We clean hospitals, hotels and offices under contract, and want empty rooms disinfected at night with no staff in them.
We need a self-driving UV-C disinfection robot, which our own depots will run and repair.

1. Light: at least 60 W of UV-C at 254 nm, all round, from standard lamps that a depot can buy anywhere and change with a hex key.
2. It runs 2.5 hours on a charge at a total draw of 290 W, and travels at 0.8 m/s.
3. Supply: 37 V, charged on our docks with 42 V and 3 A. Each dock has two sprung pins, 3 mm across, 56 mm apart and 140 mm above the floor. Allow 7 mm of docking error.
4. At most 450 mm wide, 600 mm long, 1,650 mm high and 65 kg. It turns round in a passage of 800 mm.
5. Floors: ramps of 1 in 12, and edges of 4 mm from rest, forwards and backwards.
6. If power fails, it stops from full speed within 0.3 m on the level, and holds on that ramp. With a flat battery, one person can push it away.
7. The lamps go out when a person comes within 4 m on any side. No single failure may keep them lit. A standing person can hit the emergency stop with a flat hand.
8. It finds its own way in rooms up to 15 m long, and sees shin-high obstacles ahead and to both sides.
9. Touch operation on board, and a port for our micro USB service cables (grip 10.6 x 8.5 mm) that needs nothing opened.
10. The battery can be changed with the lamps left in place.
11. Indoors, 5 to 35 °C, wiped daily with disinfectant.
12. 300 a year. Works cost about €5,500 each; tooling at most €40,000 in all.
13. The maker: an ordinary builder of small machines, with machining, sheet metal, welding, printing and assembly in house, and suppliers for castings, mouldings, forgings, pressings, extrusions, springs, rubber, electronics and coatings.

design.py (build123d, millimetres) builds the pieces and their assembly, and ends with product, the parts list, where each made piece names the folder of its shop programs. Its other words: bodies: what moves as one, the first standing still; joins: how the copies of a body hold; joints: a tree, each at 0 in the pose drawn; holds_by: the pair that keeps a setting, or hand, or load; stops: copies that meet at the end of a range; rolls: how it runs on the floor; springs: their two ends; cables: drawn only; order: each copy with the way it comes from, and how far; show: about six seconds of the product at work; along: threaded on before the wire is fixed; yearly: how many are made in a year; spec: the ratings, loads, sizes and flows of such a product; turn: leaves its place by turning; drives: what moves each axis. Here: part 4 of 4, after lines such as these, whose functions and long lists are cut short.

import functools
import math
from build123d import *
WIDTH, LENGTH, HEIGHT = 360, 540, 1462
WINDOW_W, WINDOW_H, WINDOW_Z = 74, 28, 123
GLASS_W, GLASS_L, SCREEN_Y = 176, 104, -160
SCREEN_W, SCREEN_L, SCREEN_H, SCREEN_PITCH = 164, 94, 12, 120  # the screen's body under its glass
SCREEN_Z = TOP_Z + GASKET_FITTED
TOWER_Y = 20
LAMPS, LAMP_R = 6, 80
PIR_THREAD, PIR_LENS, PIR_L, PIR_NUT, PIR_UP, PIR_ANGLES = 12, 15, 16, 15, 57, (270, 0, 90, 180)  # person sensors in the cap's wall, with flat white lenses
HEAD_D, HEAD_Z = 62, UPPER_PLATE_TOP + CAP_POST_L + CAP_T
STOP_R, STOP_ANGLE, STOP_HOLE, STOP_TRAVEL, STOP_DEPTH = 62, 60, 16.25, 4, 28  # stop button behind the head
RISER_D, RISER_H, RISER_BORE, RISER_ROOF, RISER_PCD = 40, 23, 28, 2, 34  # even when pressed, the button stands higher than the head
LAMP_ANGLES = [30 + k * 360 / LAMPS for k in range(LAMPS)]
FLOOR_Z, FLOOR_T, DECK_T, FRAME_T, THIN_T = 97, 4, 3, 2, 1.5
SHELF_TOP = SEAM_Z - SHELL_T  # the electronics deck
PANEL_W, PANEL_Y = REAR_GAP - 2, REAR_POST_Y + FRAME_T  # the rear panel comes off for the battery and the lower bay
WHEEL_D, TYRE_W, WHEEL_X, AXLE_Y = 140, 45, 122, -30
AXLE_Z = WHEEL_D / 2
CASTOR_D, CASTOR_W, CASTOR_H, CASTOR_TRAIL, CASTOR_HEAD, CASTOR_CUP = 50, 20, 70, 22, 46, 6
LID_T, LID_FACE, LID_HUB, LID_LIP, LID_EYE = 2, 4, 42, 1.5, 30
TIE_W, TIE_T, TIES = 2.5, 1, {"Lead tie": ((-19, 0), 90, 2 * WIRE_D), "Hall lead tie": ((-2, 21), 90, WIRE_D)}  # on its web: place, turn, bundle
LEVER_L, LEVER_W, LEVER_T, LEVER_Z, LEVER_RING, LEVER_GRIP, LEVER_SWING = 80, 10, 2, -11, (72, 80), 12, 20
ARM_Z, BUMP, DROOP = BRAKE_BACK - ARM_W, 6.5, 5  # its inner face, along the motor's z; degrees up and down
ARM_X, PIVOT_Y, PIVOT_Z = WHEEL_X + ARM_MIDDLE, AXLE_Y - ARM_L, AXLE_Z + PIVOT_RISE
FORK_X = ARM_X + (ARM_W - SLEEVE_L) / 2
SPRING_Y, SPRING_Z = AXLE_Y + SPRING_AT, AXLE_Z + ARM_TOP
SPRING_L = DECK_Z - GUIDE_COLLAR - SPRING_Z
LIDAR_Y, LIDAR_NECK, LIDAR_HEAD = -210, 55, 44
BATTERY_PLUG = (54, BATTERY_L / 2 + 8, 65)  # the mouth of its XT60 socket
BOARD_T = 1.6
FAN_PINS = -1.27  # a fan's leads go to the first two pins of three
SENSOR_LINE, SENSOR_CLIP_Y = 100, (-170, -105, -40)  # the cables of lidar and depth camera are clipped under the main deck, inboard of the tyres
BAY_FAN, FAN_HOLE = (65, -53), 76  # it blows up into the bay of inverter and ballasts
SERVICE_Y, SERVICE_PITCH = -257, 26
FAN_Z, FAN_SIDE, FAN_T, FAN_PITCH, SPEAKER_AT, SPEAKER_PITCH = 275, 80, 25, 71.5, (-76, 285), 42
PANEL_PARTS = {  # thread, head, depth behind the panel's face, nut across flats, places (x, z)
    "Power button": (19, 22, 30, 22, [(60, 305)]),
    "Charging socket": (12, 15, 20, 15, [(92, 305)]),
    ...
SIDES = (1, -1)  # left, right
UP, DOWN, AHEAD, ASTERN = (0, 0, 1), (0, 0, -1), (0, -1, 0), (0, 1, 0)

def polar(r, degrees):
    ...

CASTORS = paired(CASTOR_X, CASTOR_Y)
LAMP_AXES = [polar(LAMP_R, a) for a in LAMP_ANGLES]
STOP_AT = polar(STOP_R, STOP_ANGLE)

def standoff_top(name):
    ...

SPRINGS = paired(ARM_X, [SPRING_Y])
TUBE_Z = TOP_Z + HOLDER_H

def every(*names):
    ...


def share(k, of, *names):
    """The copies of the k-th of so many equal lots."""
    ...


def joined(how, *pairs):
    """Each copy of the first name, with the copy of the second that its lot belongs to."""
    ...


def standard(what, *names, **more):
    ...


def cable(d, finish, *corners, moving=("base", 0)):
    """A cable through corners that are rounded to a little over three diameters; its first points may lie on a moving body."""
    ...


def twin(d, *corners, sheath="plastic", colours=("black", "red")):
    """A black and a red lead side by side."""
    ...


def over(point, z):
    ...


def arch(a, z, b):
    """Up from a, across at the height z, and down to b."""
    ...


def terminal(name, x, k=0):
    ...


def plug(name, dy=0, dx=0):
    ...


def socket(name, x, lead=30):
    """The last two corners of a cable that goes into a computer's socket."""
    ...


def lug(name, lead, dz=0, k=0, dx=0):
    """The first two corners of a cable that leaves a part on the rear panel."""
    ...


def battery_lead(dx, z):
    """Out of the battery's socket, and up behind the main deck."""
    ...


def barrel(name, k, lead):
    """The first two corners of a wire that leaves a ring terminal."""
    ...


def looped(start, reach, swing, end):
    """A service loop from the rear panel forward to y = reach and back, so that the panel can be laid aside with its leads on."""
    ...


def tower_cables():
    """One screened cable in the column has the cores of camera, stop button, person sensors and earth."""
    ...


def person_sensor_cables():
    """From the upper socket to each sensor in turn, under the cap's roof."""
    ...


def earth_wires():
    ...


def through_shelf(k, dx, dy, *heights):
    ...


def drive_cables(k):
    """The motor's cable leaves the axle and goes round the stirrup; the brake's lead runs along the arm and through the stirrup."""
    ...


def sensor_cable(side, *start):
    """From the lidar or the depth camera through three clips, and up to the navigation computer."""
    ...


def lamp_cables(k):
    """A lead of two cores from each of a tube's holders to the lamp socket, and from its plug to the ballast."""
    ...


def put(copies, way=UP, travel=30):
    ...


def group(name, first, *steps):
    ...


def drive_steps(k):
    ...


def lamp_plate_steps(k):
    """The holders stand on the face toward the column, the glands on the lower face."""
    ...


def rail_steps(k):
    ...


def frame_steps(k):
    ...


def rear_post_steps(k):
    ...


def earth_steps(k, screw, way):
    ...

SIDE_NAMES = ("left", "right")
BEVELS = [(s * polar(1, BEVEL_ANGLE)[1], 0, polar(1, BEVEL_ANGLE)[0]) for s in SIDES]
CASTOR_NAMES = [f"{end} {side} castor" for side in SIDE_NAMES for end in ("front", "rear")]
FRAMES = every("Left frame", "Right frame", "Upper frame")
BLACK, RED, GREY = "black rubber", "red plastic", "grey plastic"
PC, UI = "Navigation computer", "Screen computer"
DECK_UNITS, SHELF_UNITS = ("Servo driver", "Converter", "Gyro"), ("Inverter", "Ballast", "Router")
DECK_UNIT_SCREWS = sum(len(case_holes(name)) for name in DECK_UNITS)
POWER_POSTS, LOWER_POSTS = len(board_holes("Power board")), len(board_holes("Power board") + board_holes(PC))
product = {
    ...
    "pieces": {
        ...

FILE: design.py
        **standard("ISO4762 M6x20", "Column screw"),
        **standard("ISO4762 M5x20", "Clamp screw"),  # 3 N m
        **standard("ISO7380 M5x10", "Rail screw", "Frame screw"),
        **standard("ISO10642 M4x8", "Fork screw"),
        **standard("ISO7380 M4x25", "Brake screw"),
        **standard("ISO7380 M4x10", "Tower earth screw", "Lead clip screw"),
        **standard("ISO7380 M4x8", "Strap screw", "Post screw", "Liner screw", "Unit screw", "Rear post screw", "Panel screw", "Fan screw", "Cap screw"),
        **standard("ISO7380 M4x6", "Bracket screw", "Retainer screw", "Shell screw", "Earth screw", "Stirrup screw"),
        **standard("ISO7380 M4x8", "Cover screw", finish="blackened steel"),
        **standard("ISO7380 M3x8", "Motor cover screw", "Lidar screw", "Depth camera screw", "Board screw", "Socket screw", "Speaker screw", "Block screw", "Holder screw", "Screen screw", "Head screw",
                   "Riser screw"),
        **standard("ISO7380 M3x6", "Top socket screw", "Lamp socket screw"),
        **standard("ISO7380 M3x10", "Foot socket screw"),
        **standard("ISO7380 M2.5x6", "Hall board screw", "Camera screw"),
    },

    "bodies": {
        "base": every("Floor plate"),
        **{f"{side} arm": share(k, 2, "Swing arm", "Pivot sleeve", "Pivot bush", "Buffer", "Buffer stud", "Axle clamp", "Clamp screw", "Axle", "Stator key", "Stator core", "Stator winding",
                                "Hall board", "Hall board screw", "Lead sleeve", *TIES, "Axle grommet", "Cover bearing inner ring", "Drum bearing inner ring",
                                "Brake body", "Brake screw", "Lead clip", "Lead clip screw") for k, side in enumerate(SIDE_NAMES)},
        **{f"{side} brake lever": share(k, 2, "Brake lever") for k, side in enumerate(SIDE_NAMES)},
        **{f"{side} wheel": share(k, 2, "Drum", "Tyre", "Rotor magnet ring", "Motor cover", "Motor cover screw", "Encoder ring", "Brake disc",
                                  "Cover bearing outer ring", "Drum bearing outer ring") for k, side in enumerate(SIDE_NAMES)},
        **{f"{name} {part}": share(k, 4, f"Castor {part}") for k, name in enumerate(CASTOR_NAMES) for part in ("fork", "wheel")},
        "stop button": every("Emergency stop head"),
    },
    "joins": [
        # The bearings' outer rings also get retaining compound, as warm aluminium eases their fit
        *joined("press", ("Rail nut", "Side rail"), ("Computer standoff", "Slot liner"), ("Deck nut", "Main deck"), ("Shelf nut", "Electronics deck"), ("Socket nut", "Electronics deck"),
                ("Rear post nut", "Rear post"), ("Cover nut", "Tower deck"), ("Pivot bush", "Pivot sleeve"), ("Tyre", "Drum"), ("Stator core", "Axle"), ("Stator key", "Axle"), ("Lead sleeve", "Axle"),
                ("Axle grommet", "Axle"), ("Cover bearing inner ring", "Axle"), ("Cover bearing outer ring", "Motor cover"), ("Drum bearing outer ring", "Drum"),
                ("Pivot sleeve", "Swing arm"), ("Dowel", "Column"), ("Holder grommet", "Lamp plate")),
        *[[nut, frame, "press"] for k, frame in enumerate(FRAMES) for nut in share(k, 4, "Frame nut")],
        *[[post, "Main deck-1" if k < POWER_POSTS else "Electronics deck-1", "press"] for k, post in enumerate(every("Standoff"))],
        ["Column seal-1", "Lamp plate-1", "glue"],
        *joined("glue", ("Rotor magnet ring", "Drum"), ("Encoder ring", "Motor cover"), ("Camera window", "Shell"), ("Head window", "Head"), ("Screen gasket", "Screen"), ("Tyre", "Drum")),
        *[[pad, wall, "glue"] for pad, wall in zip(every("Battery pad"), every("Battery tray", "Battery retainer"))],
        *joined("clamp", ("Cable clip", "Floor plate")),
        *joined("tie", *[(name, "Stator core") for name in TIES]),
        *[[f"Tube cap-{2 * k + end + 1}", f"Lampholder-{k + LAMPS * end + 1}", "snap"] for k in range(LAMPS) for end in (0, 1)],  # the pins click in behind the contacts' humps
        *joined("snap", ("Deck grommet", "Main deck"), ("Shelf grommet", "Electronics deck")),
        *joined("weld", ("Shield", "Cap"), ("Earth stud", "Cap"), ("Clip stud", "Main deck")),  # the shield by TIG tacks, inside the rim; the studs by capacitor discharge
    ],
    "joints": [
        *[{"name": f"{side} suspension", "type": "hinge", "on": "base", "moves": f"{side} arm", "at": [s * FORK_X, PIVOT_Y, PIVOT_Z], "axis": [1, 0, 0], "range": [-DROOP, BUMP]}
          for s, side in zip(SIDES, SIDE_NAMES)],
        *[{"name": f"{side} wheel", "type": "hinge", "on": f"{side} arm", "moves": f"{side} wheel", "at": [s * (WHEEL_X + LID_T + TYRE_W / 2), AXLE_Y, AXLE_Z], "axis": [1, 0, 0]}
          for s, side in zip(SIDES, SIDE_NAMES)],
        *[{"name": f"{side} brake release", "type": "hinge", "on": f"{side} arm", "moves": f"{side} brake lever", "at": [s * (WHEEL_X + LEVER_Z + LEVER_T / 2), AXLE_Y, AXLE_Z], "axis": [1, 0, 0],
           "range": [-LEVER_SWING, LEVER_SWING], "holds_by": share(k, 2, "Brake lever", "Brake body")} for k, (s, side) in enumerate(zip(SIDES, SIDE_NAMES))],
        *[{"name": f"{name} swivel", "type": "hinge", "on": "base", "moves": f"{name} fork", "at": [x, y, CASTOR_H], "axis": [0, 0, 1]} for name, (x, y) in zip(CASTOR_NAMES, CASTORS)],
        *[{"name": f"{name} wheel", "type": "hinge", "on": f"{name} fork", "moves": f"{name} wheel", "at": [x, y - CASTOR_TRAIL, CASTOR_D / 2], "axis": [1, 0, 0]}
          for name, (x, y) in zip(CASTOR_NAMES, CASTORS)],
        {"name": "stop button", "type": "slide", "on": "base", "moves": "stop button", "at": [STOP_AT[0], TOWER_Y + STOP_AT[1], HEAD_Z + RISER_H], "axis": [0, 0, -1], "range": [0, STOP_TRAVEL]},
    ],
    "stops": [
        *[{"joint": f"{side} suspension", "at": at, "between": [buffer, f"{stop}-{k + 1}"]}
          for k, side in enumerate(SIDE_NAMES) for at, buffer, stop in zip((BUMP, -DROOP), share(k, 2, "Buffer"), ("Spring guide", "Stirrup"))],
        *[{"joint": f"{side} brake release", "at": s * LEVER_SWING, "between": share(k, 2, "Brake lever", "Brake body")} for k, side in enumerate(SIDE_NAMES) for s in SIDES],
    ],
    "springs": [{"copy": f"Spring-{k + 1}", "from": [f"{side} arm", [*SPRINGS[k], SPRING_Z]], "to": ["base", [*SPRINGS[k], SPRING_Z + SPRING_L]]} for k, side in enumerate(SIDE_NAMES)],
    # 109 rpm on a 140 mm tyre is 0.8 m/s; astern it keeps to 0.2 m/s. The servo ramps at 0.5 m/s2. 7 N m is 7.5 A and 45 W in the windings; the driver allows the peak, 15 A, for 5 s.
    # Without power, or after a stop, the brakes hold with 50 N a tyre, where a ramp of 1 in 12 pulls with 46 N in all. To wheel the robot away, the key in the rear panel opens
    # them; with a flat battery their levers do. The controller tries each wheel against its brake before it drives off, so that a lever left open is found.
    "drives": [{"joint": f"{side} wheel", "by": share(k, 2, "Stator core", "Rotor magnet ring"), "rated": 7, "peak": 14, "speed": 654, "brake": True} for k, side in enumerate(SIDE_NAMES)],
    "rolls": {"along": list(AHEAD), "wheels": [*[[f"{side} wheel", f"Tyre-{k + 1}"] for k, side in enumerate(SIDE_NAMES)], *[[f"{name} wheel", f"Castor wheel-{k + 1}"] for k, name in enumerate(CASTOR_NAMES)]]},
    # Rails:
    #   37 V, 25 A     battery, fuse, the main switch's first pole, power board
    #   42 V, 3 A      charging: dock contacts and socket each through a diode of their own on the power board, then the main switch's second pole and a 5 A fuse
    #                  beside the main fuse, to the battery; with the main switch off no battery lead to the board is live
    #   37 V, 7 A      (19 A at peak torque) a soft-starting transistor switch to the servo driver; one cable to each hub motor has its three phases,
    #                  Hall switches and encoder
    #   37 V, 0.6 A    from behind that switch through a 1 A fuse and one pole of relay K2 to each brake's coil; when K2 has dropped, the release key can feed
    #                  the coils from the battery, through a 1 A fuse of its own
    #   37 V, 6 A      a second such switch, and behind it both poles of relay K1, to the inverter; the controller tries each of the two alone before it lights
    #                  the lamps; the inverter's 230 V, 0.9 A, feeds three ballasts, and each of these, through the lamp socket, both ends of two tubes
    #   37 V, 2 A      a third switch, which the power button starts and the controller holds, to the converter and the board's own regulators
    #   12 V, 10 A     converter to both computers and the router; the navigation computer feeds and reads lidar, cameras and gyro,
    #                  and commands driver (CAN) and power board (serial); the screen computer has screen, speaker and service socket
    #   12 V, 0.5 A    on the power board: two fans, four person sensors, and the coils of K1 and K2 through the stop button's first contact; K1's coil also runs
    #                  through the contacts of all four sensors, which answer to body heat and not to passing walls, so that a person who moves puts the lamps out; one who keeps still may go unseen
    #                  the button's second contact, or the release key's, opens the switches of drives and lamps, and the servo driver's stop input
    #   5 V, 0.05 A    on the power board: controller and two sonars
    #   earth          from the inverter to a screw of its own on the electronics deck; through the sockets' leading pins to one on tower foot and upper lamp plate,
    #                  and to a stud in the cap
    "cables": [
        cable(5, RED, *battery_lead(3.6, 238), (BATTERY_PLUG[0] + 3.6, 80, 238), over(lug("Fuse holder", 152)[1], 238), *lug("Fuse holder", 60, -3)[::-1]),
        cable(4, RED, *lug("Fuse holder", 16, 3), *lug("Main switch", 18, 3, dx=3)[::-1]),
        cable(5, RED, *looped(lug("Main switch", 0, -3, dx=3)[0], 60, -43, plug("battery", -3.6))),
        cable(5, BLACK, *battery_lead(-3.6, 228), over(plug("battery", 3.6), 228), plug("battery", 3.6)),
        *[cable(2.5, colour, barrel("Contact terminal", k, 0)[0], *looped(barrel("Contact terminal", k, 78)[1], 0, 24, plug("charge"))) for k, colour in enumerate((BLACK, RED))],
        *twin(2, *looped(lug("Charging socket", 0)[0], 10, 20, plug("charge"))),
        cable(4, RED, *lug("Fuse holder", 14, 3), *lug("Charge fuse holder", 22, 3)[::-1]),
        cable(2.5, RED, *lug("Charge fuse holder", 18, -2, dx=-3), *lug("Main switch", 12, 3, dx=-4)[::-1]),
        cable(2.5, RED, *looped(lug("Main switch", 0, -3, dx=-4)[0], 20, -22, plug("charge"))),
        cable(4, GREY, *looped(lug("Release switch", 0)[0], 10, 30, plug("release"))),
        cable(3, GREY, *arch(plug("driver"), 246, terminal("Servo driver", -45))),
        *twin(4, *arch(plug("drive"), 250, terminal("Servo driver", 50))),
        *twin(3, plug("lamps"), over(plug("lamps"), 270), *through_shelf(0, 0, 0, 270, 392), over(terminal("Inverter", 55), 392), terminal("Inverter", 55)),
        *twin(3, *arch(plug("computers"), 238, terminal("Converter", 22)), colours=("red", "black")),
        *[cable(5, "white plastic", *arch(terminal("Inverter", 20 - 20 * k), 385 + 3 * k, terminal("Ballast", 85, k))) for k in range(3)],
        *[c for k in range(LAMPS) for c in lamp_cables(k)],
        *drive_cables(0),
        *drive_cables(1),
        cable(4, BLACK, *arch(terminal("Converter", 6), 290, socket(PC, -45)[0]), socket(PC, -45)[1]),
        cable(3, BLACK, terminal("Converter", -8), over(terminal("Converter", -8), 306), *through_shelf(2, -4, 0, 306, 385), over(terminal("Router", 25), 385), terminal("Router", 25)),
        cable(3, BLACK, terminal("Converter", -22), over(terminal("Converter", -22), 312), *through_shelf(2, 0, -4, 312, 378), over(socket(UI, 27, 14)[0], 378), *socket(UI, 27, 14)),
        cable(4, "blue plastic", *socket(PC, 45, 20)[::-1], over(socket(PC, 45, 20)[0], 298), *through_shelf(2, 0, 4, 298, 395), over(terminal("Router", 5), 395), terminal("Router", 5)),
        cable(4, "blue plastic", *arch(terminal("Router", -20), 380, socket(UI, -27, 16)[0]), socket(UI, -27, 16)[1]),
        cable(4, BLACK, (0, SCREEN_Y, SCREEN_Z - SCREEN_H), *[(x, SCREEN_Y, z) for x, z in ((0, 425), (-90, 425), (-90, 392))], over(socket(UI, 9, 20)[0], 392), *socket(UI, 9, 20)),
        cable(3, BLACK, (0, SERVICE_Y + 10, SHELF_TOP + 5), (0, -232, SHELF_TOP + 5), (-9, -205, 370), over(socket(UI, -9, 14)[0], 372), *socket(UI, -9, 14)),
        *twin(1.2, *looped((SPEAKER_AT[0], PANEL_Y - FRAME_T - 26, SPEAKER_AT[1]), 30, -20, (SPEAKER_AT[0], 160, 318)), *through_shelf(2, 4, 0, 318, 368),
              (38, -175, 368), (38, -175, standoff_top(UI) + BOARD_T)),
        sensor_cable(1, (30, LIDAR_Y, 165), (SENSOR_LINE, LIDAR_Y, 165)),
        sensor_cable(-1, (-45, -255, WINDOW_Z), (-SENSOR_LINE, -255, WINDOW_Z)),
        cable(3, GREY, terminal("Servo driver", 33), over(terminal("Servo driver", 33), 256), *socket(PC, -27, 40)),
        cable(3, GREY, terminal("Gyro", -9), over(terminal("Gyro", -9), 256), *socket(PC, -9, 40)),
        cable(3, GREY, plug("serial"), over(plug("serial"), 256), *socket(PC, 9, 40)),
        *tower_cables(),
        *earth_wires(),
        *person_sensor_cables(),
        *twin(1.4, *looped(lug("Power button", 0)[0], -40, -20, plug("button"))),
        *twin(1.4, *looped((24, PANEL_Y - FRAME_T - FAN_T, FAN_Z + 37), -40, -20, plug("fan 1", dx=FAN_PINS)), colours=("red", "black")),
        *twin(1.4, *arch((45, BAY_FAN[1] + 38, SHELF_TOP + FAN_T), 370, through_shelf(1, 3.5, 0, 262)[0]), over(plug("fan 2", dx=FAN_PINS), 262), plug("fan 2", dx=FAN_PINS), colours=("red", "black")),
        *[cable(3, GREY, *lug("Sonar", 12, k=k), *looped((x, 248, 232), -12, 24, plug("sonars"))) for k, (x, _) in enumerate(PANEL_PARTS["Sonar"][4])],
    ],
    "order": [
        {"put": every("Floor plate")},
        put(every("Castor post"), DOWN), put(every("Castor washer")), put(every("Castor screw")),
        *[put(share(k, 4, "Castor head", "Castor fork", "Castor wheel"), DOWN, 20) for k in range(4)],
        put(every("Cable clip"), ASTERN, 10),
        put(every("Pivot fork"), DOWN), put(every("Fork screw"), DOWN, 40),
        *rail_steps(0), *rail_steps(1), put(every("Rail screw"), DOWN, 15),
        group("tray", every("Battery tray"), put(every("Battery pad")[:1], ASTERN, 10)), put(["@tray"], UP, 90), put(every("Battery strap"), UP, 90), put(every("Strap screw"), UP, 100),
        group("sensors", every("Sensor bracket"), put(every("Lidar")), put(every("Lidar screw"), DOWN, 60), put(every("Depth camera"), AHEAD), put(every("Depth camera screw"), ASTERN, 100)),
        put(["@sensors"], UP, 90), put(every("Bracket screw"), UP, 140),
        group("main deck", every("Main deck"), put(every("Clip stud"), DOWN, 15), put(every("Standoff")[:POWER_POSTS] + every("Deck nut"), DOWN, 15), put(every("Deck grommet"), UP, 10),
              put(every("Slot post")), put(every("Post screw")[:2], DOWN, 15), put(every("Spring guide"), DOWN), put(every("Guide screw")),
              put(every("Sensor cable clip"), DOWN, 15), put(every("Clip nut"), DOWN, 15)),
        put(["@main deck"], UP, 150),
        group("slot liner", every("Slot liner"), put(every("Computer standoff"), DOWN, 60)),
        put(["@slot liner"], UP, 60), put(every("Liner screw") + every("Post screw")[2:], UP, 70),
        put(every(*DECK_UNITS, "Power board", PC), UP, 70), put(every("Unit screw")[:DECK_UNIT_SCREWS] + every("Board screw")[:LOWER_POSTS], UP, 70),
        *frame_steps(0), *frame_steps(1), put(share(0, 3, "Frame screw"), UP, 160),
        *drive_steps(0), *drive_steps(1),
        *rear_post_steps(0), *rear_post_steps(1), put(every("Rear post screw")[:2], DOWN, 15),
        group("electronics deck", every("Electronics deck"), put(every("Standoff")[POWER_POSTS:] + every("Shelf nut", "Socket nut"), DOWN, 15), put(every("Shelf grommet"), UP, 10),
              *earth_steps(0, every("Earth screw")[0], UP), put(every(*SHELF_UNITS, UI, "Service socket"), UP, 60),
              put(share(1, 2, "Fan frame", "Fan rotor")), put(share(1, 2, "Fan screw"), DOWN, 15),
              put(every("Unit screw")[DECK_UNIT_SCREWS:] + every("Board screw")[LOWER_POSTS:] + every("Socket screw"), UP, 60)),
        put(["@electronics deck"], UP, 20), put(every("Rear post screw")[2:], UP, 60),
        *frame_steps(2), *frame_steps(3), put(share(1, 3, "Frame screw"), UP, 130),
        group("tower deck", every("Tower deck"), *[put(share(k, 2, "Cover nut"), [-v for v in way], 10) for k, way in enumerate(BEVELS)],
              put(every("Lamp socket"), DOWN), put(every("Lamp socket screw"), DOWN)),
        # The upper plate is wired on the bench, and its glands are tightened there; its cables go down the column with it. They slide through the lower glands,
        # which are tightened last, from below
        group("upper lamp plate", share(1, 2, "Lamp plate"), *lamp_plate_steps(1), put(share(1, 2, "Tower socket")), put(every("Top socket screw", "Cap post")), *earth_steps(2, every("Earth screw")[1], UP)),
        group("lower lamp plate", share(0, 2, "Lamp plate"), put(every("Column seal"), UP, 10), *lamp_plate_steps(0)),
        group("tower", every("Column"), put(share(0, 2, "Dowel"), DOWN, 15), put(share(1, 2, "Dowel"), UP, 15), put(["@upper lamp plate"], UP, 40), put(share(1, 2, "Column screw"), UP, 40),
              put(every("Reflector"), DOWN, 940), put(["@lower lamp plate"], DOWN, 40), put(["@tower deck"], DOWN, 40), put(share(0, 2, "Column screw"), DOWN, 40),
              put(share(0, 2, "Tower socket"), DOWN), put(every("Foot socket screw"), DOWN), *earth_steps(1, *every("Tower earth screw"), DOWN)),
        put(["@tower"], UP, 40), put(share(2, 3, "Frame screw"), UP, 15),
        put(every("Battery"), ASTERN, 430),
        group("retainer", every("Battery retainer"), put(every("Battery pad")[1:], AHEAD, 10)), put(["@retainer"], ASTERN, 45), put(every("Retainer screw"), UP, 15),
        group("contacts", every("Contact block"), put(every("Charging contact"), ASTERN), put(every("Contact nut")[:2], AHEAD), put(every("Contact terminal"), AHEAD), put(every("Contact nut")[2:], AHEAD)),
        group("rear panel", every("Rear panel"), put(["@contacts"], AHEAD), put(share(0, 2, "Fan frame", "Fan rotor"), AHEAD), put(every("Speaker"), AHEAD),
              put(every("Block screw", "Speaker screw") + share(0, 2, "Fan screw"), ASTERN, 15), put(every(*PANEL_PARTS), ASTERN, 45), put(every(*[f"{name} nut" for name in PANEL_PARTS]), AHEAD, 45)),
        put(["@rear panel"], ASTERN, 50), put(every("Panel screw"), ASTERN, 15),
        group("shell", every("Shell"), put(every("Camera window"), AHEAD, 10)),
        put(["@shell"], UP, 1330), put(every("Shell screw")[:4], UP, 130), put(every("Shell screw")[4:], ASTERN, 15),
        group("screen", every("Screen"), put(every("Screen gasket"), DOWN, 20)),
        group("top cover", every("Top cover"), put(["@screen"]), put(every("Screen bracket"), DOWN, 130), put(every("Screen screw"), DOWN, 130)),
        put(["@top cover"], UP, 1090),
        *[put(share(k, 2, "Cover screw"), way, 15) for k, way in enumerate(BEVELS)],
        *[{**put([f"UV-C lamp tube-{k + 1}", *share(k, LAMPS, "Tube cap")], (*polar(1, a), 0), 60), "turn": {"at": [LAMP_AXES[k][0], TOWER_Y + LAMP_AXES[k][1], TUBE_Z], "axis": [0, 0, 1], "angle": 90}}
          for k, a in enumerate(LAMP_ANGLES)],
        group("stop button", every("Stop riser"), put(every("Emergency stop body", "Emergency stop head")), put(every("Emergency stop nut"), DOWN), put(every("Emergency stop contacts"), DOWN)),
        group("cap", every("Cap"), put(every("Earth stud"), DOWN, 110), put(every("Shield"), DOWN, 10), *[put(every(name)[-1:], DOWN, 110) for name in ("Earth terminal", "Earth washer", "Earth nut")],
              *[put([copy], (*polar(s, a), 0), 20) for k, a in enumerate(PIR_ANGLES) for s, copy in zip(SIDES, share(k, 4, "Person sensor", "Person sensor nut"))],
              put(every("Ceiling camera")), put(every("Camera screw"), DOWN, 110), put(every("Head"), UP, 50), put(["@stop button"]), put(every("Head screw", "Riser screw"), DOWN, 110),
              put(every("Head window"), UP, 10)),
        put(["@cap"], UP, 110), put(every("Cap screw"), UP, 15),
    ],
    "show": [
        {"light": True, "seconds": 0.5},
        {"move": {f"{name} swivel": 180 for name in CASTOR_NAMES}, "seconds": 0.7},
        {"move": {"roll": 700}, "seconds": 1.7},
        {"move": {"left suspension": BUMP, "right suspension": BUMP}, "seconds": 0.4},
        {"move": {"left suspension": 0, "right suspension": 0}, "seconds": 0.4},
        {"move": {f"{name} swivel": 0 for name in CASTOR_NAMES}, "seconds": 0.7},
        {"move": {"roll": 0}, "seconds": 1.7},
        {"move": {"stop button": STOP_TRAVEL}, "seconds": 0.3},
    ],
    "spec": {"size": [WIDTH, LENGTH, HEIGHT], "grams": 52000, "volts": 37, "watts": 290, "run_hours": 2.5},
}
